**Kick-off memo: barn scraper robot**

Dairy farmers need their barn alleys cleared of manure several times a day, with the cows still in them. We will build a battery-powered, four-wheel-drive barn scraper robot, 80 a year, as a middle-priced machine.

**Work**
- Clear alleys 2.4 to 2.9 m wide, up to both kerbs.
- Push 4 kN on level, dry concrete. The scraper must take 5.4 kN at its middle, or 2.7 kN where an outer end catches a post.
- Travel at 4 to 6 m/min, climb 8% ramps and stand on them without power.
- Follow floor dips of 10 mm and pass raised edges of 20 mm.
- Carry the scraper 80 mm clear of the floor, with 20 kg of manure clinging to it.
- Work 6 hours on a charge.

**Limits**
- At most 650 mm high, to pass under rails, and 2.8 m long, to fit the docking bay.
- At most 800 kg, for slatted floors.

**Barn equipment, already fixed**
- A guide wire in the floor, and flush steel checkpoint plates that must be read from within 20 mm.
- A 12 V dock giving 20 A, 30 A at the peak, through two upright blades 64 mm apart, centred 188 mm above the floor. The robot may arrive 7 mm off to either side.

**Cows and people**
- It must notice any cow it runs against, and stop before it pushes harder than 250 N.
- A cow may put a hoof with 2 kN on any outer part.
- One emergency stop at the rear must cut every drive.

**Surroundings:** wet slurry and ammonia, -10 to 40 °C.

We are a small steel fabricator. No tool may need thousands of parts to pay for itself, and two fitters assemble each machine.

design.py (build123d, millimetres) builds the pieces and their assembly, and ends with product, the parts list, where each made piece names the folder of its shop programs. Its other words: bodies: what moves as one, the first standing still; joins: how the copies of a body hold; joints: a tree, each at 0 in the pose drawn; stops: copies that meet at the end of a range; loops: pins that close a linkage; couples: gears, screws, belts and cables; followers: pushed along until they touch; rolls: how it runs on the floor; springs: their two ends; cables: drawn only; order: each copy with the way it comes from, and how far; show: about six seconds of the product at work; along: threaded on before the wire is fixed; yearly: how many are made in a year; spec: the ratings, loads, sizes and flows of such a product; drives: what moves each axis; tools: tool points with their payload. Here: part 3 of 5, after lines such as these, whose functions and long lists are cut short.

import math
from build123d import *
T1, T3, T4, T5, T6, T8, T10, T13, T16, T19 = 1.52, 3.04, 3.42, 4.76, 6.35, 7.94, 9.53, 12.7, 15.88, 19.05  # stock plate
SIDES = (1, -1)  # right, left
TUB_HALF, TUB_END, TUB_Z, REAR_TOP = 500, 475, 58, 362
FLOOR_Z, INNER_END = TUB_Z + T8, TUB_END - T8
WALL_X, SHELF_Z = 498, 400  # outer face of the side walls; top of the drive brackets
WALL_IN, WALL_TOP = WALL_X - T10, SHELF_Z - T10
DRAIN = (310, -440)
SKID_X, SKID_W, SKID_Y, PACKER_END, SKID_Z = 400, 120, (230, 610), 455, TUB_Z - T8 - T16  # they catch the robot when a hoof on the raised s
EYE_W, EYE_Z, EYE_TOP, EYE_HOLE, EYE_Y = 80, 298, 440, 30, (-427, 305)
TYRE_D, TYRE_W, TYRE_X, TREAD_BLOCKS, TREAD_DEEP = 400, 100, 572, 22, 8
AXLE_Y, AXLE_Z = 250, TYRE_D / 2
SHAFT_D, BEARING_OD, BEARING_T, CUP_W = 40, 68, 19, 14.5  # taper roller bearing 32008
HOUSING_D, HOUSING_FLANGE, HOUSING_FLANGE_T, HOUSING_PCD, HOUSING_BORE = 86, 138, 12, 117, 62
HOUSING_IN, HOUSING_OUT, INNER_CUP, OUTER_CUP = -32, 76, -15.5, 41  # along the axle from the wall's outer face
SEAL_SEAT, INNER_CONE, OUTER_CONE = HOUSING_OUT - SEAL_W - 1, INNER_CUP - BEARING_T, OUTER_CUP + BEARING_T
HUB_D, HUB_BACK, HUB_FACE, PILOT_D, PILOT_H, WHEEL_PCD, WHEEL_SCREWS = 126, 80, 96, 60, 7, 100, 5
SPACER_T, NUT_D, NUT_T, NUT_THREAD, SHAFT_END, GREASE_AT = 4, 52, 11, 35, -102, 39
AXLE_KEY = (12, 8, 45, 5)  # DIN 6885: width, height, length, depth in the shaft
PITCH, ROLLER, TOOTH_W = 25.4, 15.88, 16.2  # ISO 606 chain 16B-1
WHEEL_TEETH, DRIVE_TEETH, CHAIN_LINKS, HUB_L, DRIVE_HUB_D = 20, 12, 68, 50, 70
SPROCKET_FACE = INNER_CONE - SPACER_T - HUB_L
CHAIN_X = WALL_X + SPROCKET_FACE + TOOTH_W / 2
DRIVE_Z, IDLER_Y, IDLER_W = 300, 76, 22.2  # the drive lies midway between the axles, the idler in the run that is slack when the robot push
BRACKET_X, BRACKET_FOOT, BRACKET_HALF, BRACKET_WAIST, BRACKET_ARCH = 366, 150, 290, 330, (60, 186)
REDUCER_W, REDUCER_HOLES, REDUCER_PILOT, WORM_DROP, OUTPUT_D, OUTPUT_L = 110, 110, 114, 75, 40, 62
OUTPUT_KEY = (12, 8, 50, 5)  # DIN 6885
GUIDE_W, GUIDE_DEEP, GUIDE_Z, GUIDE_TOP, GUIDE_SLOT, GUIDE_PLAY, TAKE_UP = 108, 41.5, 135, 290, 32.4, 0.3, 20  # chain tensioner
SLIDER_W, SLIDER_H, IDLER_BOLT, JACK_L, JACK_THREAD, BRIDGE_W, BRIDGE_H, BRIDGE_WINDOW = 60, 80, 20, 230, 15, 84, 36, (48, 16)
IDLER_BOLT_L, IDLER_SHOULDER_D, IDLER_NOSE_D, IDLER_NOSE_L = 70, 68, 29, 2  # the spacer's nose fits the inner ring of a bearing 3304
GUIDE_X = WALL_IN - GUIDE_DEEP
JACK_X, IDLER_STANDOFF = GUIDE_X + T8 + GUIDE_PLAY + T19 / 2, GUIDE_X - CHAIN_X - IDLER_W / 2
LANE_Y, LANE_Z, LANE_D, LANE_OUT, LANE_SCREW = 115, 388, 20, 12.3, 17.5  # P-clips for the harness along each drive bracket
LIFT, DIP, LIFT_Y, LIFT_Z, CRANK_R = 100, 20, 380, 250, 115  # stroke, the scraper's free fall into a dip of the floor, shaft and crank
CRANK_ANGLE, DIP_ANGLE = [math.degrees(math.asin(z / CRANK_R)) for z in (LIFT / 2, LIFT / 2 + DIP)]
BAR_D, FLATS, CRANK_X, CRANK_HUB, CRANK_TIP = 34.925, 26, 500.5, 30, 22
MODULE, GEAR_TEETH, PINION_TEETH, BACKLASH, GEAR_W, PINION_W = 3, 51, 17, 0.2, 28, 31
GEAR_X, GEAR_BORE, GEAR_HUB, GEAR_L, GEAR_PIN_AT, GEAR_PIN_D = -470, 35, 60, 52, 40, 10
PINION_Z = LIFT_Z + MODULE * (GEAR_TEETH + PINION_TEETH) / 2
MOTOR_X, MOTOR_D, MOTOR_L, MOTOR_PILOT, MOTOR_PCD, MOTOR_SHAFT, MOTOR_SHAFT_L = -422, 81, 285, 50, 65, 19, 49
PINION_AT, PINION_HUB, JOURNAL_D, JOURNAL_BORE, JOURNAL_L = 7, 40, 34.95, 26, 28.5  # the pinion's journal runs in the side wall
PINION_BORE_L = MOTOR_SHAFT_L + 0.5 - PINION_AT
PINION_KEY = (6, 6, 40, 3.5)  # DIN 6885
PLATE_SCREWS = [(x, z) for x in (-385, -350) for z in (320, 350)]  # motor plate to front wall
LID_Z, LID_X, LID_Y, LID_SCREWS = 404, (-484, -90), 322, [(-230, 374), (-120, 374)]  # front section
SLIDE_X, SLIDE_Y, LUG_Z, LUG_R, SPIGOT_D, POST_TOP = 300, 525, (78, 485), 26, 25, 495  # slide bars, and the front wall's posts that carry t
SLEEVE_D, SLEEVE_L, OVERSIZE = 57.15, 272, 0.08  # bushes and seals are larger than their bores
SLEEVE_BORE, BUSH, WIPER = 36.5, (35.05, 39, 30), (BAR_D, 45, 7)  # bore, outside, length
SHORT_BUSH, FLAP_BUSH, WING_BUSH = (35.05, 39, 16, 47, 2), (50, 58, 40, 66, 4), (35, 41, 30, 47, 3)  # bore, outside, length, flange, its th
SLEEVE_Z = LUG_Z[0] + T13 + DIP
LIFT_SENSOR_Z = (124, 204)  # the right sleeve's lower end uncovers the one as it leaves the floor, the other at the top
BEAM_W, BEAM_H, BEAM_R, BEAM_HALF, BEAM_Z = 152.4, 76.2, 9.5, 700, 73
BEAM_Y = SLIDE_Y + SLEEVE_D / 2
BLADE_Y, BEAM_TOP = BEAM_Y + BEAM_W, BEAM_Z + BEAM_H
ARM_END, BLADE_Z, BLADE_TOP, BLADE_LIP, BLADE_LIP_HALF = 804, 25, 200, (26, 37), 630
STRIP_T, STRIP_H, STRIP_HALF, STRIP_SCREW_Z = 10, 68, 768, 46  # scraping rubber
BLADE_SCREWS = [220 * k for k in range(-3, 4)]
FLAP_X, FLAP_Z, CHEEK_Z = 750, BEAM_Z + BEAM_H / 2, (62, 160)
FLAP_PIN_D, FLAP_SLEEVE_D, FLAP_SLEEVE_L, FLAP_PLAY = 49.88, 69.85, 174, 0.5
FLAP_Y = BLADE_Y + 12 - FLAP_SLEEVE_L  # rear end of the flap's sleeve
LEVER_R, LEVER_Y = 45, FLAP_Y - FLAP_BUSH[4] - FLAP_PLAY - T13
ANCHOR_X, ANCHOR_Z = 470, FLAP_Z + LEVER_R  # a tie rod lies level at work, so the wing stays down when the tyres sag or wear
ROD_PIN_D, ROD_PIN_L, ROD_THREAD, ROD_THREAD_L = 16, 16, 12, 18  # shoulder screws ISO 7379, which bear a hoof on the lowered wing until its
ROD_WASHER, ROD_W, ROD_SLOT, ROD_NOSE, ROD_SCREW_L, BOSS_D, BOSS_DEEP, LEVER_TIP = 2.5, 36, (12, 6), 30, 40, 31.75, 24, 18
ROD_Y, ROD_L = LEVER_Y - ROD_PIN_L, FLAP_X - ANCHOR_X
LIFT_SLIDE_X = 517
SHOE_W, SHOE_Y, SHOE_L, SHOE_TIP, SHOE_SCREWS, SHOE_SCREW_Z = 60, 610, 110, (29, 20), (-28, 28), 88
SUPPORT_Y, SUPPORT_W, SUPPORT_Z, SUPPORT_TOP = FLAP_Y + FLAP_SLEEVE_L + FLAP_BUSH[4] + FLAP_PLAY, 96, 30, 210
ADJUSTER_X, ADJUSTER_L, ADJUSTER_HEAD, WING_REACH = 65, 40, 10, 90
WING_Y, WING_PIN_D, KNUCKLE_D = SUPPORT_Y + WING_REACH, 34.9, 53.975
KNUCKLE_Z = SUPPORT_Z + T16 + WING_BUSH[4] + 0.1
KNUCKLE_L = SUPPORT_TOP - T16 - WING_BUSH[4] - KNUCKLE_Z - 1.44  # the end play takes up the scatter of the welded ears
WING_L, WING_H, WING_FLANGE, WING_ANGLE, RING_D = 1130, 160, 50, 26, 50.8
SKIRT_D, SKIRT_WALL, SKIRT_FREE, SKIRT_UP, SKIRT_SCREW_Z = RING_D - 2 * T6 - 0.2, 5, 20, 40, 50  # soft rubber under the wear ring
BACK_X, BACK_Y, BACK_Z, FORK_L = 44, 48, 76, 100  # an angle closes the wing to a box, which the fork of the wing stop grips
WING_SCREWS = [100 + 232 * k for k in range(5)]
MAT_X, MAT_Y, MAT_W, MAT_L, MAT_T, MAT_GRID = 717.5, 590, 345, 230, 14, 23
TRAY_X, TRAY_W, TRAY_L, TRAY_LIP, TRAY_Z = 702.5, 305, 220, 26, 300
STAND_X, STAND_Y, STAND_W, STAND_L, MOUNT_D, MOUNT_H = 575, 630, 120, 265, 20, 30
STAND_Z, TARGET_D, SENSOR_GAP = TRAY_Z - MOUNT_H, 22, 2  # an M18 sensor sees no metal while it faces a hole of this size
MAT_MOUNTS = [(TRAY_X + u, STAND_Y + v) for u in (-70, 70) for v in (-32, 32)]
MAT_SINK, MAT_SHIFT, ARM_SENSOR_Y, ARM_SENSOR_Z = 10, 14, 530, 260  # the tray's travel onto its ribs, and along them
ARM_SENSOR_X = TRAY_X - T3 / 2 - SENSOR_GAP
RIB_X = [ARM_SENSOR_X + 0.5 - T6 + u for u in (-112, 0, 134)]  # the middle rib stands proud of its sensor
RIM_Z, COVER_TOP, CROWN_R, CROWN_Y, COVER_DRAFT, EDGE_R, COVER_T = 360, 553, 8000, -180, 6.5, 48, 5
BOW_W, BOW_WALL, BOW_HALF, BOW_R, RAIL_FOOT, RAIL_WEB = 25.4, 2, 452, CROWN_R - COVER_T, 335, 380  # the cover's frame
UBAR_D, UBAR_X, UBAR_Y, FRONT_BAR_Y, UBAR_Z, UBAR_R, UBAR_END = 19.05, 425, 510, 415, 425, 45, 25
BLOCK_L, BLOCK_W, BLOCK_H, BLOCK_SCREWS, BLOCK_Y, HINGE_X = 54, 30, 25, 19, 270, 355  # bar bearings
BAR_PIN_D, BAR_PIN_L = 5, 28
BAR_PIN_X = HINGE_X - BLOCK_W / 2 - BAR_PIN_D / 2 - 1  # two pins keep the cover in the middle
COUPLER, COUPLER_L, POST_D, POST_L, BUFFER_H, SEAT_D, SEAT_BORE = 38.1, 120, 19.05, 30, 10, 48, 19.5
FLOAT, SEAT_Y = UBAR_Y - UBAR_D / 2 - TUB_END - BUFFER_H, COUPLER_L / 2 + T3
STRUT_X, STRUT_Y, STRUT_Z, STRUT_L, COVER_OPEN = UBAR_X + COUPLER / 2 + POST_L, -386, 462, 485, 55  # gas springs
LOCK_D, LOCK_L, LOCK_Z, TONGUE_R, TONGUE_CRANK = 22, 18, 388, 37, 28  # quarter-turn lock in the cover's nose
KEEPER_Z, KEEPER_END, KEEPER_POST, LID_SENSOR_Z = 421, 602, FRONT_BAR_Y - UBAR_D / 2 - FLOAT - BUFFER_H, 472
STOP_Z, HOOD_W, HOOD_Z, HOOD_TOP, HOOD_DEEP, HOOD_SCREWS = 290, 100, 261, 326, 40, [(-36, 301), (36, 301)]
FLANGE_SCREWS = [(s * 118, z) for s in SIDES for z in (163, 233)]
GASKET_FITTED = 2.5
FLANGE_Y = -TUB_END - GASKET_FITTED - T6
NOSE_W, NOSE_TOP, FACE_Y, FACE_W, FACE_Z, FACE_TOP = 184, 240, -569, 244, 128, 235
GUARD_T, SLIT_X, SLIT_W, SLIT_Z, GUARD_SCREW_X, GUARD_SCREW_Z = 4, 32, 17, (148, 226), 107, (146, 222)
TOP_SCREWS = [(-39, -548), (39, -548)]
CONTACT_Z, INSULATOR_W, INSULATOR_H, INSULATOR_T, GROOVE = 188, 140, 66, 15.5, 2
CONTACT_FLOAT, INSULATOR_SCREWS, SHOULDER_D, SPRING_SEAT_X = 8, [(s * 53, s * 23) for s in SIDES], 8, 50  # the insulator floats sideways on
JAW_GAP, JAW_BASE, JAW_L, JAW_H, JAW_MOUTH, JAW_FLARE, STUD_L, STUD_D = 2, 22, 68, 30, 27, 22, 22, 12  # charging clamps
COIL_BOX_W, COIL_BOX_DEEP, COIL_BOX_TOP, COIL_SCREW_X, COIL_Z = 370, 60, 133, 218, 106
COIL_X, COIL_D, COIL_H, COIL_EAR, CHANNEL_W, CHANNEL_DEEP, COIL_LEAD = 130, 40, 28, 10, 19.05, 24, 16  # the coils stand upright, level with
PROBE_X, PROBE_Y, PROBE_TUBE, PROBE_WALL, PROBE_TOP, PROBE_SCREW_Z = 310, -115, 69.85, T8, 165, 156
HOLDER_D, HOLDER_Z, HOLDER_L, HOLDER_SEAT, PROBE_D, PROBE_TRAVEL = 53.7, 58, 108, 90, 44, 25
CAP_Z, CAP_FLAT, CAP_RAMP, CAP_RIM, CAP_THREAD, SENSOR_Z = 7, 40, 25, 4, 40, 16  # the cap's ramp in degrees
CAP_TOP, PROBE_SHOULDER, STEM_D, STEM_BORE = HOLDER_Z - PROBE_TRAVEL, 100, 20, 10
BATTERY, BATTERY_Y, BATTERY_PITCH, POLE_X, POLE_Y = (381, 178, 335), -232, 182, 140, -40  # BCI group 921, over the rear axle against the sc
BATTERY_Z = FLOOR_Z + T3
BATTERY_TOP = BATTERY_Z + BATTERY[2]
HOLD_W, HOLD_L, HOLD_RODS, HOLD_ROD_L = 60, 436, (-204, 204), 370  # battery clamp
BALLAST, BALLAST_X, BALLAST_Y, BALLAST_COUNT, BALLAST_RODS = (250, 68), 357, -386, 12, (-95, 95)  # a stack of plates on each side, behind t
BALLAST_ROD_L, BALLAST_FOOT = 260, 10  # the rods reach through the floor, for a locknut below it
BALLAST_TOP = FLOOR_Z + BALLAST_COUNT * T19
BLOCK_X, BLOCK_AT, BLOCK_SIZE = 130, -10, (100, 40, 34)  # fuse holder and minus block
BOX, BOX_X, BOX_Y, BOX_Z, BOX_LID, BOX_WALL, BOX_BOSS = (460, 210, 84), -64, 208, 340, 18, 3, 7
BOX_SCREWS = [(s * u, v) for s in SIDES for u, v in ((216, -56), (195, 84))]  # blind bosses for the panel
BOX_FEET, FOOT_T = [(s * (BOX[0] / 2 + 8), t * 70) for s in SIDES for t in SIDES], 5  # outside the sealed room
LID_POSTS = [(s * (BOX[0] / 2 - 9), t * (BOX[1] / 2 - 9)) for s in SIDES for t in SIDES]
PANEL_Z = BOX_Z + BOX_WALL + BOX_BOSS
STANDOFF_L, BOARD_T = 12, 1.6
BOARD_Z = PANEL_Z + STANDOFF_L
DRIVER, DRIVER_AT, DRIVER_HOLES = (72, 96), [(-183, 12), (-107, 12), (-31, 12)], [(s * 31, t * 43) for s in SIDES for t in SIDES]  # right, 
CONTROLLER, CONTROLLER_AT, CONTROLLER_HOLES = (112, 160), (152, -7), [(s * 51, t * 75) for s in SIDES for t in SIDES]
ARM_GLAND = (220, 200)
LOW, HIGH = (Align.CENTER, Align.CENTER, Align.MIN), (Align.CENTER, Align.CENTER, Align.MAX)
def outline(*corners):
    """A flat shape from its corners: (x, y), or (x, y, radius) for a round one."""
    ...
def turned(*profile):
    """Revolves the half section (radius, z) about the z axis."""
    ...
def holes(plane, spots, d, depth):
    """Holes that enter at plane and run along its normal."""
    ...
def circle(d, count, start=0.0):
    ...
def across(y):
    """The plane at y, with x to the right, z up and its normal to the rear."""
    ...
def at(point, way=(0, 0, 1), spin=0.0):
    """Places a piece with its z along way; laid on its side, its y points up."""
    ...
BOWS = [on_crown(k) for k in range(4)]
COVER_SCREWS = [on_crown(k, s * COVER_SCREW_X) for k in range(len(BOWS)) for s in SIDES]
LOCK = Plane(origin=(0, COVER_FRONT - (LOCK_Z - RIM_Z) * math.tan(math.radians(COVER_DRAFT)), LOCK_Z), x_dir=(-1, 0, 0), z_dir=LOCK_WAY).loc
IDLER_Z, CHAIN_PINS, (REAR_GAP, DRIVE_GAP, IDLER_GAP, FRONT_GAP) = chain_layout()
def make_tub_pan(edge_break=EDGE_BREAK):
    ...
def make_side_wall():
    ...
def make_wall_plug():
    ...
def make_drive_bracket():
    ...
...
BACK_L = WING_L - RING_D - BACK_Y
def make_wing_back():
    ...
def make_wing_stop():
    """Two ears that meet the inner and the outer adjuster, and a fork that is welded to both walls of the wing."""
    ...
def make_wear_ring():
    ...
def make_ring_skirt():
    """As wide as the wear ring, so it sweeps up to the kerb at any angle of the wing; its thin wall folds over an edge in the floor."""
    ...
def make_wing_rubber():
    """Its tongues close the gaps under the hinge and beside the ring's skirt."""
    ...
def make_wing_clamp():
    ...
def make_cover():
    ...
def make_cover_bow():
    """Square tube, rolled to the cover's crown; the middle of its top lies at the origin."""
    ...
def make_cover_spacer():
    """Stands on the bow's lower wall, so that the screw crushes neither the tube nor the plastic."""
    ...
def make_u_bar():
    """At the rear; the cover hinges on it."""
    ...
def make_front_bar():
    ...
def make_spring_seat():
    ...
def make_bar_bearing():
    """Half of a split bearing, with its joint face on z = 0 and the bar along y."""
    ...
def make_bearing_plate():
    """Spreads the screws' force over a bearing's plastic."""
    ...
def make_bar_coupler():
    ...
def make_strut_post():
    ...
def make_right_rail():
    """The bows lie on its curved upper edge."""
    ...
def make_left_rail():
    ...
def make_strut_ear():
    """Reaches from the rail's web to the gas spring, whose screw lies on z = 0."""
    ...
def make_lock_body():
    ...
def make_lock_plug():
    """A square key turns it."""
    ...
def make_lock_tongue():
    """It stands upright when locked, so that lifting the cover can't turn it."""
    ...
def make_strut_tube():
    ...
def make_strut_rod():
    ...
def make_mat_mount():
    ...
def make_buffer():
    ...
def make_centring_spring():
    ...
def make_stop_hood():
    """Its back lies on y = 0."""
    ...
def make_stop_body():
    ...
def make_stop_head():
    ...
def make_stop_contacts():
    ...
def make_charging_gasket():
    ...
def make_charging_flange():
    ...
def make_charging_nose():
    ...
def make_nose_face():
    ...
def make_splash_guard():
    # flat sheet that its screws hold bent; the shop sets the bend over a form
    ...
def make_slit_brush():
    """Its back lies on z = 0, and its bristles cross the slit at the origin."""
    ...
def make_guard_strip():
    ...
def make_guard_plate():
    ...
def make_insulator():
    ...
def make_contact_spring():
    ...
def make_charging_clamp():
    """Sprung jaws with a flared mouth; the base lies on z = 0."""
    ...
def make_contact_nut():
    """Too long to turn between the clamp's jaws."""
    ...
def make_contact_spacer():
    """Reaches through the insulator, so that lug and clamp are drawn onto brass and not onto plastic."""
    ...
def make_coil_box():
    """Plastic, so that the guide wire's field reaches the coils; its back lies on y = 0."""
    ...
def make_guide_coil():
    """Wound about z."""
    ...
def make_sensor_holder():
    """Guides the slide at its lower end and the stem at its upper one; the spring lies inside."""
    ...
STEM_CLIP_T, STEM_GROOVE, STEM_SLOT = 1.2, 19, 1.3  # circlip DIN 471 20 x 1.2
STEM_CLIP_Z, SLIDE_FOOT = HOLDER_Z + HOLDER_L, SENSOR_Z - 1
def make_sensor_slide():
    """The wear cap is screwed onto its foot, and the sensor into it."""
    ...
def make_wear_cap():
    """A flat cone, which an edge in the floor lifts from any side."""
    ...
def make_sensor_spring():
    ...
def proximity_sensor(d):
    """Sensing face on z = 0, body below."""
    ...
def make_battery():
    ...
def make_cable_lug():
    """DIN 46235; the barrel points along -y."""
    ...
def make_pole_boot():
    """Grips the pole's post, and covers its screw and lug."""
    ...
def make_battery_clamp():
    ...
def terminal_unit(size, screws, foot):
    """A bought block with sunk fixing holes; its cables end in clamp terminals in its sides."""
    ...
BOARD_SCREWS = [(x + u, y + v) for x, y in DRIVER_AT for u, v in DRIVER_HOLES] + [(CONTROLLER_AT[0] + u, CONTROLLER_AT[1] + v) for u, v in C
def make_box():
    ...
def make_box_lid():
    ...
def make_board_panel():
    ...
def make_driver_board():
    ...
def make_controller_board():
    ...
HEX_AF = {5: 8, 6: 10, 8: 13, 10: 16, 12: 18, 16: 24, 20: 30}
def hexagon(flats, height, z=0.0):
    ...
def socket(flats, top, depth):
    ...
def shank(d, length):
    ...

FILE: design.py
def cap_screw(d, length):
    head = {3: 5.5, 4: 7, 5: 8.5, 6: 10, 8: 13, 10: 16}[d] / 2
    with BuildPart() as screw:
        turned(*shank(d, length), (head, 0), (head, 0.9 * d), (head - 0.1 * d, d), (0, d))
        socket(0.8 * d, d, 0.55 * d)
    return screw.part


def button_screw(d, length):
    head, h = 0.875 * d, 0.55 * d
    with BuildPart() as screw:
        turned(*shank(d, length), (head, 0), (head, 0.15 * h), (0.7 * head, h, 0.55 * d), (0, h))
        socket(0.63 * d, h, 0.6 * h)
    return screw.part


def hex_bolt(d, length):
    with BuildPart() as bolt:
        turned(*shank(d, length), (0, 0))
        hexagon(HEX_AF[d], {8: 5.3, 10: 6.4, 12: 7.5, 16: ADJUSTER_HEAD, 20: 12.5}[d])
    return bolt.part


def set_screw(d, length):
    with BuildPart() as screw:
        turned(*shank(d, length), (0, 0))
        socket(d / 2, 0, 0.39 * length)
    return screw.part


def threaded_rod(d, length):
    with BuildPart() as rod:
        turned(*shank(d, length), (0, 0))
    return rod.part


def shoulder_screw(d, length, thread, reach, head, high):
    with BuildPart() as screw:
        turned(*shank(thread, reach), (d / 2, 0), (d / 2, length), (head / 2, length), (head / 2, length + high), (0, length + high))
        socket(d / 2, length + high, 0.6 * high)
    return screw.part


def nut(d, height, flats=None):
    with BuildPart() as part:
        hexagon(flats or HEX_AF[d], height)
        holes(Plane.XY, [(0, 0)], d, height)
    return part.part


def shanked_nut(d, shank_d, shank_l, body):
    """A weld or clinch nut; its shank goes into the sheet."""
    with BuildPart() as part:
        add(body)
        Cylinder(shank_d / 2, shank_l, align=HIGH)
        holes(Plane.XY.offset(-shank_l), [(0, 0)], d, shank_l)
    return part.part


def make_p_clip():
    """The harness runs along y; the screw is at +x."""
    with BuildPart() as clip:
        with Locations(Plane.XZ * Pos(0, LANE_OUT)):
            Cylinder(LANE_OUT, 12)
        extrude(outline((-3, -6), (LANE_SCREW + 6, -6, 4), (LANE_SCREW + 6, 6, 4), (-3, 6)), 1.6)
        holes(across(6), [(0, LANE_OUT)], LANE_D, 12)
        holes(Plane.XY, [(LANE_SCREW, 0)], 5.3, 1.6)
    return clip.part


def gland(d, flats, height, bore, reach):
    with BuildPart() as part:
        turned((bore / 2, -reach), (d / 2, -reach), (d / 2, 0), (0.48 * flats, 0), (0.48 * flats, height, 0.48 * flats - bore / 2 - 1), (bore / 2, height))
        hexagon(flats, 0.6 * height)
        holes(Plane.XY, [(0, 0)], bore, height)
    return part.part


def make_grease_nipple():
    with BuildPart() as nipple:
        turned((0, -5.5), (4, -5.5), (4, 0), (3, 0), (3, 3), (2.45, 4.4), (2.45, 5.8), (3.25, 6.8), (3.25, 7.9), (1.6, 10.5), (0, 10.5))
        hexagon(9, 3)
    return nipple.part


def circlip(groove, outside, t):
    with BuildPart() as clip:
        turned((groove / 2, 0), (outside / 2, 0), (outside / 2, t), (groove / 2, t))
        Box(groove / 6, outside, t, align=(Align.CENTER, Align.MAX, Align.MIN), mode=Mode.SUBTRACT)
    return clip.part


# ---- Places

UP, DOWN, RIGHT, LEFT, AHEAD, BACK = (0, 0, 1), (0, 0, -1), (1, 0, 0), (-1, 0, 0), (0, 1, 0), (0, -1, 0)
HALVES = (Pos(), Rot(0, 0, 180))  # the left gear motor and its bracket are the right ones, half a turn round; so are the front coils to the rear ones


def outward(s, x, y, z, angle=0.0):
    """Places a piece on the side s with its z outward, and its x that many degrees up from ahead."""
    return at((s * x, y, z), (s, 0, 0), angle if s > 0 else 180 - angle)


AXLES = [outward(s, WALL_X, t * AXLE_Y, AXLE_Z, FRONT_GAP if t > 0 else REAR_GAP) for s in SIDES for t in (-s, s)]
HOUSINGS = [half * at((WALL_X, y, AXLE_Z), RIGHT) for half in HALVES for y in (-AXLE_Y, AXLE_Y)]
BEARINGS = [p * seat for p in HOUSINGS for seat in (Pos(0, 0, OUTER_CUP), at((0, 0, INNER_CUP), DOWN))]
REDUCERS = [half * at((BRACKET_X, 0, DRIVE_Z), RIGHT) for half in HALVES]
OUTPUTS = [outward(s, BRACKET_X, 0, DRIVE_Z, DRIVE_GAP) for s in SIDES]
DRIVE_SPROCKETS = [p * at((0, 0, CHAIN_X - BRACKET_X), DOWN) for p in OUTPUTS]
IDLERS = [at((s * CHAIN_X, IDLER_Y, IDLER_Z), (s, 0, 0)) for s in SIDES]
CLIPS = [at((s * BRACKET_X, t * LANE_Y, LANE_Z), (-s, 0, 0), -90) for s in SIDES for t in SIDES]
LIFT_AXIS = at((0, LIFT_Y, LIFT_Z), RIGHT, -CRANK_ANGLE)
CRANKS = [LIFT_AXIS * Pos(0, 0, CRANK_X), LIFT_AXIS * Pos(0, 0, -CRANK_X - T13)]
LIFT_MOTOR = at((MOTOR_X, LIFT_Y, PINION_Z), LEFT)
PINION = LIFT_MOTOR * Rot(0, 0, 270 - (90 + CRANK_ANGLE) * GEAR_TEETH / PINION_TEETH - 180 / PINION_TEETH)
GUIDE_SLEEVES = [at((s * SLIDE_X, SLIDE_Y, SLEEVE_Z), UP, 90 - 90 * s) for s in SIDES]
SLEEVE_ENDS = [p * end for p in GUIDE_SLEEVES for end in (at((0, 0, 0), DOWN), Pos(0, 0, SLEEVE_L))]
FLAP_SLEEVES = [at((s * FLAP_X, FLAP_Y, FLAP_Z), AHEAD) for s in SIDES]
TIE_RODS = [at((s * ANCHOR_X, ROD_Y + (ROD_PIN_L + ROD_WASHER + s * T13) / 2, ANCHOR_Z), (0, -s, 0)) for s in SIDES]
NIPPLES = [*[p * Pos(0, 0, NOSE_END) for p in AXLES], *[Pos(s * FLAP_X, WING_Y, SUPPORT_TOP + 6) for s in SIDES],
           *[p * at((SLEEVE_D / 2, 0, SLEEVE_L / 2), RIGHT) for p in GUIDE_SLEEVES], *[p * at((0, FLAP_SLEEVE_D / 2, FLAP_SLEEVE_L / 2), AHEAD) for p in FLAP_SLEEVES]]
WINGS = [at((s * FLAP_X, WING_Y, 0), UP, -s * WING_ANGLE) for s in SIDES]
STRUT_SLOPE = math.degrees(math.atan2(STRUT_Z - UBAR_Z, -STRUT_Y))
REAR = at((0, -TUB_END, 0), BACK)
STOP = REAR * Pos(0, STOP_Z, T3)
CONTACTS = [at((s * SLIT_X, FLANGE_Y, CONTACT_Z), BACK) for s in SIDES]  # minus, plus
PROBES = [half * Pos(PROBE_X, PROBE_Y, 0) for half in HALVES]
COILS = [half * Pos(s * COIL_X, -TUB_END - COIL_BOX_DEEP / 2, TUB_Z) for half in HALVES for s in SIDES]
BATTERIES = [BATTERY_Y + t * BATTERY_PITCH / 2 for t in SIDES]
POLES = [at((s * POLE_X, y + POLE_Y, BATTERY_TOP), UP, 180) for y in BATTERIES for s in SIDES]  # minus, plus of each battery
HOLD = Pos(0, BATTERY_Y, BATTERY_TOP + T5)
CABINET = at((BOX_X, BOX_Y, 0), UP, 180)
GLAND_WALL, PANEL_TOP, BOARD_TOP, UNIT_FOOT = BOX[1] / 2, PANEL_Z + T6, BOARD_Z + BOARD_T, 8
SENSOR_L, SENSOR_LUG_X = 60, 394
COVER_SENSOR_X, LID_SENSOR_X, LIFT_SENSOR_Y = UBAR_X - COUPLER / 2 - SENSOR_GAP, RAIL_WEB + T5 + 4, SLIDE_Y - SLEEVE_D / 2 - 3
CORNERS = [(s, t) for t in SIDES for s in SIDES]  # of the cover's springs
BAR_BEARINGS = [(UBAR_X, (BLOCK_Y, -BLOCK_Y), DOWN, 0), (UBAR_X, (BLOCK_Y, -BLOCK_Y), UP, 0),  # lower and upper halves on the tub
                (HINGE_X, (FRONT_BAR_Y, -UBAR_Y), UP, 90), (HINGE_X, (-UBAR_Y,), DOWN, 90)]  # the cover's saddles, and the caps that make the rear ones its hinge
PLATES = [at((s * x, y, UBAR_Z), way, spin) for x, ends, way, spin in BAR_BEARINGS[1::2] for y in ends for s in SIDES]


def beside(s, x, t, y=0.0, z=0.0):
    """A flat piece t thick that stands along y, from x outward on the side s."""
    return at((x if s > 0 else -x - t, y, z), RIGHT)


if __name__ == "__main__":
    side_wall, drive_bracket, tensioner_guide, bridge, lifting_eye = make_side_wall(), make_drive_bracket(), make_tensioner_guide(), make_tensioner_bridge(), make_lifting_eye()
    upper_lug, tie_rod_boss, sensor_tube, spring_stop = make_upper_lug(), make_tie_rod_boss(), make_sensor_tube(), make_spring_stop()
    housing, wheel_shaft, cup, cone, seal = make_bearing_housing(), make_wheel_shaft(), make_bearing_cup(), make_bearing_cone(), make_shaft_seal()
    axle_spacer, axle_nut, axle_key, wheel_sprocket, rim, tyre = make_axle_spacer(), make_axle_nut(), parallel_key(AXLE_KEY), make_wheel_sprocket(), make_rim(), make_tyre()
    reducer, traction_motor, reducer_shaft, output_key, drive_sprocket = make_reducer(), make_traction_motor(), make_reducer_shaft(), parallel_key(OUTPUT_KEY), make_drive_sprocket()
    idler, idler_race, idler_spacer, slider, chain = make_idler_sprocket(), make_idler_race(), make_idler_spacer(), make_tensioner_slider(), make_chain()

    crank, lift_pin, slide_bar, sleeve, wiper = make_crank(), make_lift_pin(), make_slide_bar(), make_guide_sleeve(), make_sleeve_wiper()
    bush, short_bush, flap_bush, wing_bush = plain_bush(*BUSH), flanged_bush(*SHORT_BUSH), flanged_bush(*FLAP_BUSH), flanged_bush(*WING_BUSH)
    beam_cap, gusset, lift_slide, cheek, arm_end, shoe, shoe_leg = make_beam_cap(), make_gusset(), make_lift_slide(), make_arm_cheek(), make_arm_end(), make_shoe(), make_shoe_leg()
    mat_stand, mat_rib, mat_target, mat_tray, mat, mount = make_mat_stand(), make_mat_rib(), make_mat_target(), make_mat_tray(), make_arm_mat(), make_mat_mount()
    flap_sleeve, flap_pin, flap_lever, tie_rod, hinge_support = make_flap_sleeve(), make_flap_pin(), make_flap_lever(), make_tie_rod(), make_hinge_support()
    hinge_ear, wing_pin, knuckle, wing_back, wing_stop = make_hinge_ear(), make_wing_pin(), make_wing_knuckle(), make_wing_back(), make_wing_stop()
    wear_ring, wing_rubber, wing_clamp, wing_clip, stem_clip = make_wear_ring(), make_wing_rubber(), make_wing_clamp(), circlip(CLIP_GROOVE, 41, CLIP_T), circlip(STEM_GROOVE, 24.2, STEM_CLIP_T)
    bar_bearing, coupler, strut_post, centring_spring, spring_seat = make_bar_bearing(), make_bar_coupler(), make_strut_post(), make_centring_spring(), make_spring_seat()
    bow, strut_ear, strut_tube, strut_rod, buffer, nipple = make_cover_bow(), make_strut_ear(), make_strut_tube(), make_strut_rod(), make_buffer(), make_grease_nipple()
    guard_strip, charging_clamp, contact_spacer, contact_spring, lug = make_guard_strip(), make_charging_clamp(), make_contact_spacer(), make_contact_spring(), make_cable_lug()
    coil_box, coil, cover_spacer = make_coil_box(), make_guide_coil(), make_cover_spacer()
    holder, sensor_slide, wear_cap, sensor_spring = make_sensor_holder(), make_sensor_slide(), make_wear_cap(), make_sensor_spring()
    m30_sensor, m18_sensor = proximity_sensor(30), proximity_sensor(18)
    battery, driver_board, block = make_battery(), make_driver_board(), terminal_unit(BLOCK_SIZE, [(u - BLOCK_X, 0) for u, _ in BLOCK_SCREW_SPOTS[:2]], UNIT_FOOT)
    m16_gland, m20_gland, m32_gland = gland(16, 19, 23, 10, 8), gland(20, 25, 27, 13, 9), gland(32, 36, 35, 21, 10)
    m18_locknut, m20_locknut, m32_locknut = nut(18, 4, 24), nut(20, 6, 26), nut(32, 7, 41)
    cap = {size: cap_screw(*size) for size in ((3, 6), (4, 12), (4, 16), (4, 25), (6, 20), (6, 35), (8, 12), (8, 40), (8, 50), (8, 65), (10, 20), (10, 120))}
    button = {size: button_screw(*size) for size in ((5, 10), (6, 10), (6, 16), (6, 40), (8, 12), (8, 20), (8, 25))}
    bolt = {size: hex_bolt(*size) for size in ((8, ROD_SCREW_L), (12, 20), (12, 25), (16, ADJUSTER_L), (IDLER_BOLT, IDLER_BOLT_L))}
    m6_set, m6_short, m8_set, p_clip, boot = set_screw(6, 16), set_screw(6, 12), set_screw(8, 10), make_p_clip(), make_pole_boot()
    rod, jack_rod, bar_pin = threaded_rod(8, HOLD_ROD_L), threaded_rod(12, JACK_L), ring(3, BAR_PIN_D, BAR_PIN_L)
    m6_nut, m8_nut, m12_nut, m16_nut = nut(6, 5.2), nut(8, 6.8), nut(12, 10.8), nut(16, 14.8)
    weld_nut, clinch_nut = shanked_nut(8, 10.4, 0.9, nut(8, 6.5, 14)), shanked_nut(6, 8.7, 0.9, ring(6, 11, 4))
    m8_washer, rod_washer, m12_washer, m6_large, m8_large = ring(8.4, 16, 1.6), ring(17, 28, ROD_WASHER), ring(13, 24, 2.5), ring(6.4, 18, 1.6), ring(8.4, 24, 2)
    end_washer, bearing_plate, contact_nut, standoff = make_end_washer(), make_bearing_plate(), make_contact_nut(), ring(3, 4.2, STANDOFF_L)
    rod_screw, strut_screw = shoulder_screw(ROD_PIN_D, ROD_PIN_L, ROD_THREAD, ROD_THREAD_L, 24, 10), shoulder_screw(8, 12, 6, 11, 13, 5.5)
    insulator_screw = shoulder_screw(SHOULDER_D, 16, 6, 11, 13, 5.5)
    skid_packer, skid, ballast_plate, ballast_rod = make_skid_packer(), make_skid(), make_ballast_plate(), threaded_rod(8, BALLAST_ROD_L)
    ring_skirt, slit_brush = make_ring_skirt(), make_slit_brush()
    assembly = Compound(children=[
        Pos() * make_tub_pan(),  # Tub pan-1
        *[beside(s, WALL_IN, T10) * side_wall for s in SIDES],  # Side wall
        *[half * drive_bracket for half in HALVES],  # Drive bracket
        *[at((s * GUIDE_X, IDLER_Y, GUIDE_Z), UP, 90 - 90 * s) * tensioner_guide for s in SIDES],  # Tensioner guide
        *[beside(s, JACK_X - T19 / 2, T19, IDLER_Y, SHELF_Z) * bridge for s in SIDES],  # Tensioner bridge
        *[beside(s, WALL_X, T13, y, EYE_Z) * lifting_eye for s in SIDES for y in EYE_Y],  # Lifting eye
        Pos(SLIDE_X, SLIDE_Y, LUG_Z[0]) * make_lower_lug(),  # Lower lug-1
        Pos(-SLIDE_X, SLIDE_Y, LUG_Z[0]) * make_floating_lug(),  # Floating lug-1
        *[Pos(s * SLIDE_X, SLIDE_Y, LUG_Z[1]) * upper_lug for s in SIDES],  # Upper lug
        *[at((s * ANCHOR_X, TUB_END, ANCHOR_Z), AHEAD) * tie_rod_boss for s in SIDES],  # Tie rod boss
        *[p * Pos(0, 0, TUB_Z) * sensor_tube for p in PROBES],  # Sensor tube
        *[Pos(s * SKID_X, 0, TUB_Z - T8) * skid_packer for s in SIDES],  # Skid packer
        *[Pos(s * SKID_X, 0, SKID_Z) * skid for s in SIDES],  # Skid
        at((SENSOR_LUG_X, 0, SHELF_Z), RIGHT) * make_sensor_lug(),  # Sensor lug-1
        *[at((s * UBAR_X, t * COUPLER_L / 2, SHELF_Z), (0, -t, 0)) * spring_stop for s, t in CORNERS],  # Spring stop
        at((-T13 / 2, 0, 0), RIGHT) * make_latch_keeper(),  # Latch keeper-1
        Pos(0, BATTERY_Y, FLOOR_Z) * make_battery_tray(),  # Battery tray-1
        Pos() * make_box_shelf(),  # Box shelf-1
        Pos(*DRAIN, TUB_Z + 10) * set_screw(12, 10),  # Drain plug-1
        *[p * housing for p in HOUSINGS],  # Bearing housing
        *[p * at((u, v, -T10), DOWN) * cap[10, 20] for p in HOUSINGS for u, v in circle(HOUSING_PCD, 6)],  # Housing screw
        *[p * cup for p in BEARINGS],  # Bearing cup
        *[p * cone for p in BEARINGS],  # Bearing cone
        *[p * Pos(0, 0, SEAL_SEAT) * seal for p in HOUSINGS],  # Shaft seal
        *[p * wheel_shaft for p in AXLES],  # Wheel shaft
        *[p * Pos(0, 0, INNER_CONE - SPACER_T) * axle_spacer for p in AXLES],  # Axle spacer
        *[p * Pos(SHAFT_D / 2 - AXLE_KEY[3], 0, AXLE_KEY_AT) * axle_key for p in AXLES],  # Axle key
        *[p * Pos(0, 0, SPROCKET_FACE + TOOTH_W / 2) * wheel_sprocket for p in AXLES],  # Wheel sprocket
        *[p * at((0, 0, SPROCKET_FACE), DOWN) * axle_nut for p in AXLES],  # Axle nut
        *[p * Pos(0, 0, TYRE_X - WALL_X) * rim for p in AXLES],  # Rim
        *[p * Pos(0, 0, TYRE_X - WALL_X) * tyre for p in AXLES],  # Tyre
        *[p * Pos(u, v, HUB_FACE + T6) * bolt[12, 20] for p in AXLES for u, v in circle(WHEEL_PCD, WHEEL_SCREWS)],  # Wheel bolt
        *[p * nipple for p in NIPPLES],  # Grease nipple
        *[p * reducer for p in REDUCERS],  # Reducer
        *[p * traction_motor for p in REDUCERS],  # Traction motor
        *[p * reducer_shaft for p in OUTPUTS],  # Reducer shaft
        *[p * Pos(s * REDUCER_HOLES / 2, t * REDUCER_HOLES / 2, 0) * at((0, 0, -REDUCER_W), DOWN) * cap[10, 120] for p in REDUCERS for s in SIDES for t in SIDES],  # Reducer screw
        *[p * Pos(OUTPUT_D / 2 - OUTPUT_KEY[3], 0, OUTPUT_KEY_AT) * output_key for p in OUTPUTS],  # Output key
        *[p * drive_sprocket for p in DRIVE_SPROCKETS],  # Drive sprocket
        *[p * at((OUTPUT_D / 2 + OUTPUT_KEY[1] - OUTPUT_KEY[3] + 12, 0, HUB_L / 2), RIGHT) * m6_short for p in DRIVE_SPROCKETS],  # Sprocket set screw
        *[outward(s, CHAIN_X, IDLER_Y, IDLER_Z, IDLER_GAP) * idler for s in SIDES],  # Idler sprocket
        *[p * idler_race for p in IDLERS],  # Idler race
        *[p * Pos(0, 0, IDLER_W / 2) * idler_spacer for p in IDLERS],  # Idler spacer
        *[p * Pos(0, 0, JACK_X - T19 / 2 - CHAIN_X) * slider for p in IDLERS],  # Tensioner slider
        *[p * at((0, 0, -IDLER_W / 2), DOWN) * bolt[IDLER_BOLT, IDLER_BOLT_L] for p in IDLERS],  # Idler bolt
        *[Pos(s * JACK_X, IDLER_Y, IDLER_Z + SLIDER_H / 2 - JACK_THREAD + JACK_L) * jack_rod for s in SIDES],  # Tensioner rod
        *[at((s * JACK_X, IDLER_Y, SHELF_Z + z), way) * m12_nut for s in SIDES for z, way in ((BRIDGE_WINDOW[1], DOWN), (BRIDGE_H, UP))],  # Tensioner nut
        *[at((s * CHAIN_X, 0, 0), RIGHT) * chain for s in SIDES],  # Chain
        *[p * p_clip for p in CLIPS],  # Harness clip
        *[p * Pos(LANE_SCREW, 0, 1.6) * button[5, 10] for p in CLIPS],  # Clip screw
        *[at((s * WALL_X, LIFT_Y, z), (s, 0, 0)) * short_bush for s, z in ((1, LIFT_Z), (-1, LIFT_Z), (-1, PINION_Z))],  # Lift shaft bush
        at((WALL_X, LIFT_Y, PINION_Z), RIGHT) * make_wall_plug(),  # Wall plug-1
        LIFT_AXIS * make_lift_shaft(),  # Lift shaft-1
        LIFT_AXIS * Pos(0, 0, GEAR_X) * make_lift_gear(),  # Lift gear-1
        LIFT_AXIS * at((0, -GEAR_HUB / 2, GEAR_X + GEAR_PIN_AT), AHEAD) * ring(6, GEAR_PIN_D, GEAR_HUB),  # Gear pin-1
        *[p * crank for p in CRANKS],  # Crank
        *[p * at((0, FLATS / 2 + 16, T13 / 2), AHEAD) * m6_set for p in CRANKS],  # Crank set screw
        *[LIFT_AXIS * at((CRANK_R, 0, s * (CRANK_X + T13)), (0, 0, s)) * lift_pin for s in SIDES],  # Lift pin
        Pos() * make_motor_plate(),  # Motor plate-1
        *[at((x, TUB_END, z), AHEAD) * cap[10, 20] for x, z in PLATE_SCREWS],  # Motor plate screw, thread lock
        LIFT_MOTOR * make_lift_motor(),  # Lift motor-1
        PINION * make_lift_motor_shaft(),  # Lift motor shaft-1
        *[LIFT_MOTOR * Pos(u, v, T10) * cap[6, 20] for u, v in circle(MOTOR_PCD, 4, 45)],  # Lift motor screw
        PINION * Pos(MOTOR_SHAFT / 2 - PINION_KEY[3], 0, PINION_AT + PINION_BORE_L / 2) * parallel_key(PINION_KEY),  # Pinion key-1
        PINION * Pos(0, 0, PINION_AT) * make_lift_pinion(),  # Lift pinion-1
        PINION * Pos(0, 0, PINION_AT + PINION_BORE_L) * ring(6.4, 25, 1.5),  # Pinion washer-1
        PINION * Pos(0, 0, PINION_AT + PINION_BORE_L + 1.5) * button[6, 16],  # Pinion screw, thread lock-1
        Pos() * make_front_section(),  # Front section-1
        *[at((x, INNER_END - T3, z), BACK) * clinch_nut for x, z in LID_SCREWS],  # Front section nut
        *[at((x, TUB_END, z), AHEAD) * button[6, 16] for x, z in LID_SCREWS],  # Front section screw
        *[Pos(s * SLIDE_X, SLIDE_Y, LUG_Z[0] + T13) * slide_bar for s in SIDES],  # Slide bar
        *[at(*end) * end_washer for s in SIDES for end in (((s * SLIDE_X, SLIDE_Y, LUG_Z[0] + T13 - SPIGOT_L), DOWN), ((s * FLAP_X, LEVER_Y, FLAP_Z), BACK))],  # End washer
        *[at((s * SLIDE_X, SLIDE_Y, LUG_Z[0] + T13 - SPIGOT_L - T6), DOWN) * bolt[12, 25] for s in SIDES],  # Slide bar bolt
        *[at((SLIDE_X, LIFT_SENSOR_Y, z), AHEAD) * m18_sensor for z in LIFT_SENSOR_Z],  # Lift sensor
        *[at((SLIDE_X, INNER_END, z), BACK) * m18_locknut for z in LIFT_SENSOR_Z],  # Lift sensor nut
        Pos(0, BEAM_Y + BEAM_W / 2, FLAP_Z) * make_beam(),  # Beam-1
        Pos(0, BEAM_Y + BEAM_W / 2, BEAM_TOP + 1) * m8_set,  # Beam plug-1
        *[beside(s, BEAM_HALF, T6, BEAM_Y + BEAM_W / 2, FLAP_Z) * beam_cap for s in SIDES],  # Beam cap
        Pos(0, BLADE_Y, 0) * make_blade(),  # Blade-1
        *[p * sleeve for p in GUIDE_SLEEVES],  # Guide sleeve
        *[p * flap_sleeve for p in FLAP_SLEEVES],  # Flap sleeve
        *[p * Pos(0, 0, -WIPER[2]) * bush for p in SLEEVE_ENDS],  # Sleeve bush
        *[p * wiper for p in SLEEVE_ENDS],  # Sleeve wiper
        *[p * end * flap_bush for p in FLAP_SLEEVES for end in (at((0, 0, 0), DOWN), Pos(0, 0, FLAP_SLEEVE_L))],  # Flap bush
        *[beside(s, SLIDE_X - T13 / 2, T13, BEAM_Y, BEAM_TOP) * gusset for s in SIDES],  # Gusset
        *[beside(s, LIFT_SLIDE_X, T13, BEAM_Y, BEAM_TOP) * lift_slide for s in SIDES],  # Lift slide
        at((FLAP_X, BEAM_Y, FLAP_Z), BACK) * cheek,  # Arm cheek-1
        at((-FLAP_X, BEAM_Y - T6, FLAP_Z), AHEAD) * cheek,  # Arm cheek-2
        *[beside(s, ARM_END - T13, T13, SHOE_Y) * arm_end for s in SIDES],  # Arm end
        at((0, BLADE_Y, 0), BACK) * make_blade_rubber(),  # Blade rubber-1
        at((0, BLADE_Y - STRIP_T, STRIP_SCREW_Z), BACK) * make_blade_clamp(),  # Blade clamp-1
        *[at((x, BLADE_Y + T6, STRIP_SCREW_Z), AHEAD) * button[8, 25] for x in BLADE_SCREWS],  # Blade screw
        *[Pos(s * (ARM_END + T8 / 2), SHOE_Y, 0) * shoe for s in SIDES],  # Shoe
        *[beside(s, ARM_END, T8, SHOE_Y) * shoe_leg for s in SIDES],  # Shoe leg
        *[at((s * (ARM_END + T8), SHOE_Y + v, SHOE_SCREW_Z), (s, 0, 0)) * m12_washer for s in SIDES for v in SHOE_SCREWS],  # Shoe washer
        *[at((s * (ARM_END + T8 + 2.5), SHOE_Y + v, SHOE_SCREW_Z), (s, 0, 0)) * bolt[12, 25] for s in SIDES for v in SHOE_SCREWS],  # Shoe bolt
        *[at((s * STAND_X, STAND_Y, BEAM_TOP), UP, 90 - 90 * s) * mat_stand for s in SIDES],  # Mat stand
        *[Pos(s * x, y, STAND_Z) * mount for s in SIDES for x, y in MAT_MOUNTS],  # Mat mount
        *[at((s * x, y, STAND_Z - T5), DOWN) * m6_nut for s in SIDES for x, y in MAT_MOUNTS],  # Mat mount nut
        *[beside(s, x, T6) * mat_rib for s in SIDES for x in RIB_X],  # Mat rib
        *[Pos(s * TRAY_X, MAT_Y, TRAY_Z) * mat_tray for s in SIDES],  # Mat tray
        *[beside(s, TRAY_X - T3 / 2, T3, ARM_SENSOR_Y, ARM_SENSOR_Z) * mat_target for s in SIDES],  # Mat target
        *[Pos(s * x, y, TRAY_Z + T3) * button[6, 10] for s in SIDES for x, y in MAT_MOUNTS],  # Mat tray screw
        *[Pos(s * MAT_X, MAT_Y, TRAY_Z + T3) * mat for s in SIDES],  # Arm mat
        *[at((s * ARM_SENSOR_X, ARM_SENSOR_Y, ARM_SENSOR_Z), (s, 0, 0)) * m18_sensor for s in SIDES],  # Arm sensor
        *[at((s * RIB_X[1], ARM_SENSOR_Y, ARM_SENSOR_Z), (-s, 0, 0)) * m18_locknut for s in SIDES],  # Arm sensor nut
        *[at((s * FLAP_X, SUPPORT_Y, 0), AHEAD) * hinge_support for s in SIDES],  # Hinge support
        *[Pos(s * FLAP_X, SUPPORT_Y, z) * hinge_ear for s in SIDES for z in (SUPPORT_Z, SUPPORT_TOP - T16)],  # Hinge ear
        *[at((s * FLAP_X, LEVER_Y + 0.4, FLAP_Z), AHEAD) * flap_pin for s in SIDES],  # Flap pin
        *[at((s * FLAP_X, LEVER_Y, FLAP_Z), AHEAD, 90) * flap_lever for s in SIDES],  # Flap lever
        *[at((s * FLAP_X, LEVER_Y - T6, FLAP_Z), BACK) * bolt[12, 25] for s in SIDES],  # Lever bolt, thread lock
        *[p * tie_rod for p in TIE_RODS],  # Tie rod
        *[p * at((ROD_L + ROD_PIN_D / 2 + ROD_SCREW_L, 0, T13 / 2), RIGHT) * bolt[8, ROD_SCREW_L] for p in TIE_RODS],  # Tie rod screw
        *[p * at((ROD_L + ROD_NOSE, 0, T13 / 2), RIGHT) * m8_nut for p in TIE_RODS],  # Tie rod locknut
        *[at((s * x, ROD_Y, ANCHOR_Z), AHEAD) * rod_washer for x in (ANCHOR_X, FLAP_X) for s in SIDES],  # Tie rod washer
        *[at((s * ANCHOR_X, ROD_Y, ANCHOR_Z), AHEAD) * rod_screw for s in SIDES],  # Anchor screw
        *[at((s * FLAP_X, LEVER_Y, FLAP_Z + LEVER_R), BACK) * rod_screw for s in SIDES],  # Lever pivot screw
        *[at((s * (FLAP_X + u), SUPPORT_Y + ADJUSTER_L, FLAP_Z), AHEAD) * bolt[16, ADJUSTER_L] for s in SIDES for u in (-ADJUSTER_X, ADJUSTER_X)],  # Adjuster
        *[at((s * (FLAP_X + u), SUPPORT_Y + T19, FLAP_Z), AHEAD) * m16_nut for s in SIDES for u in (-ADJUSTER_X, ADJUSTER_X)],  # Adjuster locknut
        *[Pos(s * FLAP_X, WING_Y, SUPPORT_TOP) * wing_pin for s in SIDES],  # Wing pin
        *[Pos(s * FLAP_X, WING_Y, SUPPORT_TOP + CLIP_AT - (CLIP_SLOT + CLIP_T) / 2) * wing_clip for s in SIDES],  # Wing pin circlip
        WINGS[0] * make_right_wing(),  # Right wing-1
        WINGS[1] * make_left_wing(),  # Left wing-1
        *[p * at((0, BACK_Y + BACK_L / 2, 0), UP, 90 - 90 * s) * wing_back for p, s in zip(WINGS, SIDES)],  # Wing back
        *[p * Pos(0, 0, KNUCKLE_Z) * knuckle for p in WINGS],  # Wing knuckle
        *[p * end * wing_bush for p in WINGS for end in (at((0, 0, KNUCKLE_Z), DOWN), Pos(0, 0, KNUCKLE_Z + KNUCKLE_L))],  # Wing bush
        WINGS[0] * Pos(0, 0, FLAP_Z - T10 / 2) * wing_stop,  # Wing stop-1
        WINGS[1] * Pos(0, 0, FLAP_Z + T10 / 2) * Rot(0, 180, 0) * wing_stop,  # Wing stop-2
        *[p * Pos(s * (T5 + RING_D) / 2, WING_L - RING_D / 2, BLADE_Z) * wear_ring for p, s in zip(WINGS, SIDES)],  # Wear ring
        *[p * Pos(s * (T5 + RING_D) / 2, WING_L - RING_D / 2, 0) * ring_skirt for p, s in zip(WINGS, SIDES)],  # Ring skirt
        *[p * at((s * (T5 + RING_D) / 2, WING_L - RING_D / 2 - SKIRT_D / 2 - 10, SKIRT_SCREW_Z), BACK) * m8_set for p, s in zip(WINGS, SIDES)],  # Skirt screw
        *[p * beside(s, T5 / 2, STRIP_T) * wing_rubber for p, s in zip(WINGS, SIDES)],  # Wing rubber
        *[p * beside(s, T5 / 2 + STRIP_T, T8, 0, STRIP_SCREW_Z) * wing_clamp for p, s in zip(WINGS, SIDES)],  # Wing clamp
        *[p * at((-s * T5 / 2, y, STRIP_SCREW_Z), (-s, 0, 0)) * button[8, 25] for p, s in zip(WINGS, SIDES) for y in WING_SCREWS],  # Wing screw
        Pos(0, 0, UBAR_Z) * make_front_bar(),  # Front bar-1
        at((0, 0, UBAR_Z), UP, 180) * make_u_bar(),  # U bar-1
        *[Pos(s * BAR_PIN_X, -UBAR_Y, UBAR_Z - BAR_PIN_L / 2) * bar_pin for s in SIDES],  # Bar pin
        *[half * Pos(UBAR_X, 0, UBAR_Z) * coupler for half in HALVES],  # Bar coupler
        *[Pos(s * UBAR_X, t * (COUPLER_L / 2 - 20), UBAR_Z + UBAR_D / 2 + 10) * m8_set for s in SIDES for t in SIDES],  # Coupler set screw
        *[half * at((UBAR_X + COUPLER / 2, 0, UBAR_Z), RIGHT) * strut_post for half in HALVES],  # Strut post
        *[at((s * UBAR_X, t * COUPLER_L / 2, UBAR_Z), (0, t, 0)) * spring_seat for s, t in CORNERS],  # Spring seat
        *[at((s * UBAR_X, t * SEAT_Y, UBAR_Z), (0, t, 0)) * centring_spring for s, t in CORNERS],  # Centring spring
        *[at((s * x, y, UBAR_Z), way, spin) * bar_bearing for x, ends, way, spin in BAR_BEARINGS for y in ends for s in SIDES],  # Bar bearing
        *[p * Pos(0, 0, BLOCK_H) * bearing_plate for p in PLATES],  # Bearing plate
        *[Pos(s * UBAR_X + u, t * BLOCK_Y, UBAR_Z + BLOCK_H + T3) * cap[8, 65] for s in SIDES for t in SIDES for u in (-BLOCK_SCREWS, BLOCK_SCREWS)],  # Bar bearing screw
        *[at((s * HINGE_X, v - UBAR_Y, UBAR_Z - BLOCK_H - T3), DOWN) * cap[8, 65] for s in SIDES for v in (-BLOCK_SCREWS, BLOCK_SCREWS)],  # Hinge screw
        *[at((s * HINGE_X, v + FRONT_BAR_Y, UBAR_Z), DOWN) * m8_washer for s in SIDES for v in (-BLOCK_SCREWS, BLOCK_SCREWS)],  # Saddle washer
        *[at((s * HINGE_X, v + FRONT_BAR_Y, UBAR_Z - 1.6), DOWN) * cap[8, 40] for s in SIDES for v in (-BLOCK_SCREWS, BLOCK_SCREWS)],  # Saddle screw

        at((0, KEEPER_POST, UBAR_Z), AHEAD) * buffer,  # Buffer-1
        at((0, -TUB_END, UBAR_Z), BACK) * buffer,  # Buffer-2
        at((COVER_SENSOR_X, 0, UBAR_Z), RIGHT) * m18_sensor,  # Cover sensor-1
        at((SENSOR_LUG_X, 0, UBAR_Z), LEFT) * m18_locknut,  # Cover sensor nut-1
        at((LID_SENSOR_X, 0, LID_SENSOR_Z), LEFT) * m18_sensor,  # Lid sensor-1
        at((SENSOR_LUG_X + T6, 0, LID_SENSOR_Z), RIGHT) * m18_locknut,  # Lid sensor nut-1
        Pos() * make_right_rail(),  # Right rail-1
        Pos() * make_left_rail(),  # Left rail-1
        *[Pos(s * HINGE_X, y + v, UBAR_Z + BLOCK_H + T5) * weld_nut for s in SIDES for y in (FRONT_BAR_Y, -UBAR_Y) for v in (-BLOCK_SCREWS, BLOCK_SCREWS)],  # Rail nut
        *[p * bow for p in BOWS],  # Cover bow
        *[Pos(0, STRUT_Y, STRUT_Z) * half * strut_ear for half in HALVES],  # Strut ear
        Pos() * make_cover(),  # Cover-1
        *[p * Pos(0, 0, BOW_WALL - BOW_W) * cover_spacer for p in COVER_SCREWS],  # Cover spacer
        *[p * Pos(0, 0, COVER_T) * m6_large for p in COVER_SCREWS],  # Cover washer
        *[p * Pos(0, 0, COVER_T + 1.6) * button[6, 40] for p in COVER_SCREWS],  # Cover screw
        *[p * at((0, 0, -BOW_W), DOWN) * m6_nut for p in COVER_SCREWS],  # Cover nut
        LOCK * make_lock_body(),  # Lock body-1
        LOCK * make_lock_plug(),  # Lock plug-1
        LOCK * at((0, 0, -COVER_T - 0.03), DOWN) * nut(LOCK_D, 5, 27),  # Lock nut-1
        LOCK * make_lock_tongue(),  # Lock tongue-1
        *[at((s * (STRUT_X + 6), STRUT_Y, STRUT_Z), RIGHT, -STRUT_SLOPE) * strut_tube for s in SIDES],  # Gas spring tube
        *[at((s * (STRUT_X + 6), 0, UBAR_Z), RIGHT, 180 - STRUT_SLOPE) * strut_rod for s in SIDES],  # Gas spring rod
        *[at((s * STRUT_X, y, z), (s, 0, 0)) * strut_screw for y, z in ((STRUT_Y, STRUT_Z), (0, UBAR_Z)) for s in SIDES],  # Gas spring screw
        *[at((s * (STRUT_X - T5), STRUT_Y, STRUT_Z), (-s, 0, 0)) * m6_nut for s in SIDES],  # Gas spring nut
        Pos(0, -TUB_END, 0) * make_stop_hood(),  # Stop hood-1
        *[REAR * Pos(x, z, T3) * button[8, 12] for x, z in HOOD_SCREWS],  # Hood screw
        STOP * make_stop_body(),  # Stop button body-1
        STOP * make_stop_head(),  # Stop button head-1
        STOP * Pos(0, 0, -T3 - 5) * ring(22, 29, 5),  # Stop button nut-1
        STOP * make_stop_contacts(),  # Stop button contacts-1
        REAR * make_charging_gasket(),  # Charging gasket-1
        REAR * Pos(0, 0, GASKET_FITTED) * make_charging_flange(),  # Charging flange-1
        *[REAR * Pos(x, z, GASKET_FITTED + T6) * button[8, 20] for x, z in FLANGE_SCREWS],  # Flange screw
        Pos(0, FLANGE_Y, 0) * make_charging_nose(),  # Charging nose-1
        at((0, FACE_Y, 0), BACK) * make_nose_face(),  # Nose face-1
        Pos() * make_splash_guard(),  # Splash guard-1
        *[at((s * SLIT_X, FACE_Y - T8, CONTACT_Z - 3), AHEAD, 90 + 90 * s) * slit_brush for s in SIDES],  # Slit brush
        *[at((s * GUARD_SCREW_X, FACE_Y - T8 - GUARD_T, sum(GUARD_SCREW_Z) / 2), BACK) * guard_strip for s in SIDES],  # Guard strip
        *[at((s * GUARD_SCREW_X, FACE_Y - T8 - GUARD_T - T3, z), BACK) * m8_washer for s in SIDES for z in GUARD_SCREW_Z],  # Guard washer
        *[at((s * GUARD_SCREW_X, FACE_Y - T8 - GUARD_T - T3 - 1.6, z), BACK) * button[8, 20] for s in SIDES for z in GUARD_SCREW_Z],  # Guard screw
        Pos(0, 0, NOSE_TOP + GUARD_T) * make_guard_plate(),  # Guard plate-1
        *[Pos(x, y, NOSE_TOP + GUARD_T + T3) * button[6, 16] for x, y in TOP_SCREWS],  # Guard plate screw
        at((0, FLANGE_Y, CONTACT_Z), BACK) * make_insulator(),  # Insulator-1
        *[at((s * SPRING_SEAT_X, FLANGE_Y - INSULATOR_T / 2, CONTACT_Z), (s, 0, 0)) * contact_spring for s in SIDES],  # Contact spring
        *[at((x, FLANGE_Y, CONTACT_Z + v), BACK) * insulator_screw for x, v in INSULATOR_SCREWS],  # Insulator screw
        *[p * Pos(0, 0, INSULATOR_T - GROOVE) * charging_clamp for p in CONTACTS],  # Charging clamp
        *[p * Pos(0, 0, INSULATOR_T - GROOVE + T1) * contact_nut for p in CONTACTS],  # Contact nut
        *[p * Pos(0, 0, -STUD_L) * contact_spacer for p in CONTACTS],  # Contact spacer
        *[p * at((0, 0, -STUD_L), DOWN) * lug for p in CONTACTS],  # Contact lug
        *[p * at((0, 0, -STUD_L - 2), DOWN) * cap[8, 50] for p in CONTACTS],  # Contact screw
        *[half * Pos(0, -TUB_END, 0) * coil_box for half in HALVES],  # Coil box
        *[half * REAR * Pos(s * COIL_SCREW_X, COIL_Z, COIL_EAR) * m8_large for half in HALVES for s in SIDES],  # Coil box washer
        *[half * REAR * Pos(s * COIL_SCREW_X, COIL_Z, COIL_EAR + 2) * button[8, 20] for half in HALVES for s in SIDES],  # Coil box screw
        *[p * coil for p in COILS],  # Guide coil
        *[p * at((0, 0, 7), DOWN) * cap[6, 35] for p in COILS],  # Coil screw
        *[half * at((0, -INNER_END, COIL_Z), AHEAD) * m16_gland for half in HALVES],  # Coil gland
        *[at((s * ARM_GLAND[0], INNER_END, ARM_GLAND[1]), BACK) * m16_gland for s in SIDES],  # Arm gland
        *[p * Pos(0, 0, HOLDER_Z) * holder for p in PROBES],  # Sensor holder
        *[p * at((0, -HOLDER_D / 2 - 10, PROBE_SCREW_Z), BACK) * m8_set for p in PROBES],  # Holder set screw
        *[p * sensor_slide for p in PROBES],  # Sensor slide
        *[p * Pos(0, 0, STEM_CLIP_Z) * stem_clip for p in PROBES],  # Slide circlip
        *[p * Pos(0, 0, PROBE_SHOULDER) * sensor_spring for p in PROBES],  # Sensor spring
        *[p * at((0, 0, SENSOR_Z), DOWN) * m30_sensor for p in PROBES],  # Checkpoint sensor
        *[p * Pos(0, 0, CAP_Z) * wear_cap for p in PROBES],  # Wear cap
        *[Pos(0, y, BATTERY_Z) * battery for y in BATTERIES],  # Battery
        *[p * Pos(0, 0, 6) * lug for p in POLES],  # Battery lug
        *[p * Pos(0, 0, 8) * cap[8, 12] for p in POLES],  # Pole screw
        *[p * boot for p in POLES[1::2]],  # Pole boot
        Pos(0, BATTERY_Y, BATTERY_TOP) * make_battery_clamp(),  # Battery clamp-1
        *[Pos(u, BATTERY_Y, TUB_Z + HOLD_ROD_L) * rod for u in HOLD_RODS],  # Battery rod
        *[HOLD * Pos(u, 0, 0) * m8_washer for u in HOLD_RODS],  # Battery washer
        *[HOLD * Pos(u, 0, 1.6) * m8_nut for u in HOLD_RODS],  # Battery nut
        *[Pos(s * BALLAST_X, BALLAST_Y, FLOOR_Z + k * T19) * ballast_plate for s in SIDES for k in range(BALLAST_COUNT)],  # Ballast plate
        *[Pos(s * BALLAST_X + u, BALLAST_Y, TUB_Z - BALLAST_FOOT + BALLAST_ROD_L) * ballast_rod for s in SIDES for u in BALLAST_RODS],  # Ballast rod
        *[at((s * BALLAST_X + u, BALLAST_Y, TUB_Z), DOWN) * m8_nut for s in SIDES for u in BALLAST_RODS],  # Ballast locknut
        *[Pos(s * BALLAST_X + u, BALLAST_Y, BALLAST_TOP) * m8_washer for s in SIDES for u in BALLAST_RODS],  # Ballast washer
        *[Pos(s * BALLAST_X + u, BALLAST_Y, BALLAST_TOP + 1.6) * m8_nut for s in SIDES for u in BALLAST_RODS],  # Ballast nut
        Pos(-BLOCK_X, BLOCK_AT, BOX_Z) * block,  # Fuse holder-1
        Pos(BLOCK_X, BLOCK_AT, BOX_Z) * block,  # Minus block-1
        *[Pos(x, y, BOX_Z + UNIT_FOOT) * cap[4, 12] for x, y in BLOCK_SCREW_SPOTS],  # Block screw
        CABINET * Pos(0, 0, BOX_Z) * make_box(),  # Electronics box-1
        CABINET * at((0, 0, BOX_Z + BOX[2] + BOX_LID), DOWN) * make_box_lid(),  # Box lid-1
        *[CABINET * Pos(u, v, BOX_Z + BOX[2] + BOX_LID) * cap[4, 25] for u, v in LID_POSTS],  # Box lid screw
        CABINET * Pos(0, 0, PANEL_Z) * make_board_panel(),  # Board panel-1
        *[CABINET * Pos(u, v, PANEL_TOP) * cap[4, 12] for u, v in BOX_SCREWS],  # Box screw
        *[CABINET * Pos(u, v, BOX_Z + FOOT_T) * button[5, 10] for u, v in BOX_FEET],  # Box foot screw
        *[CABINET * Pos(u, v, PANEL_Z) * standoff for u, v in BOARD_SCREWS],  # Standoff
        *[CABINET * Pos(u, v, BOARD_Z) * driver_board for u, v in DRIVER_AT],  # Driver board
        CABINET * Pos(*CONTROLLER_AT, BOARD_Z) * make_controller_board(),  # Controller board-1
        *[CABINET * Pos(u, v, BOARD_TOP) * cap[3, 6] for u, v in BOARD_SCREWS],  # Board screw
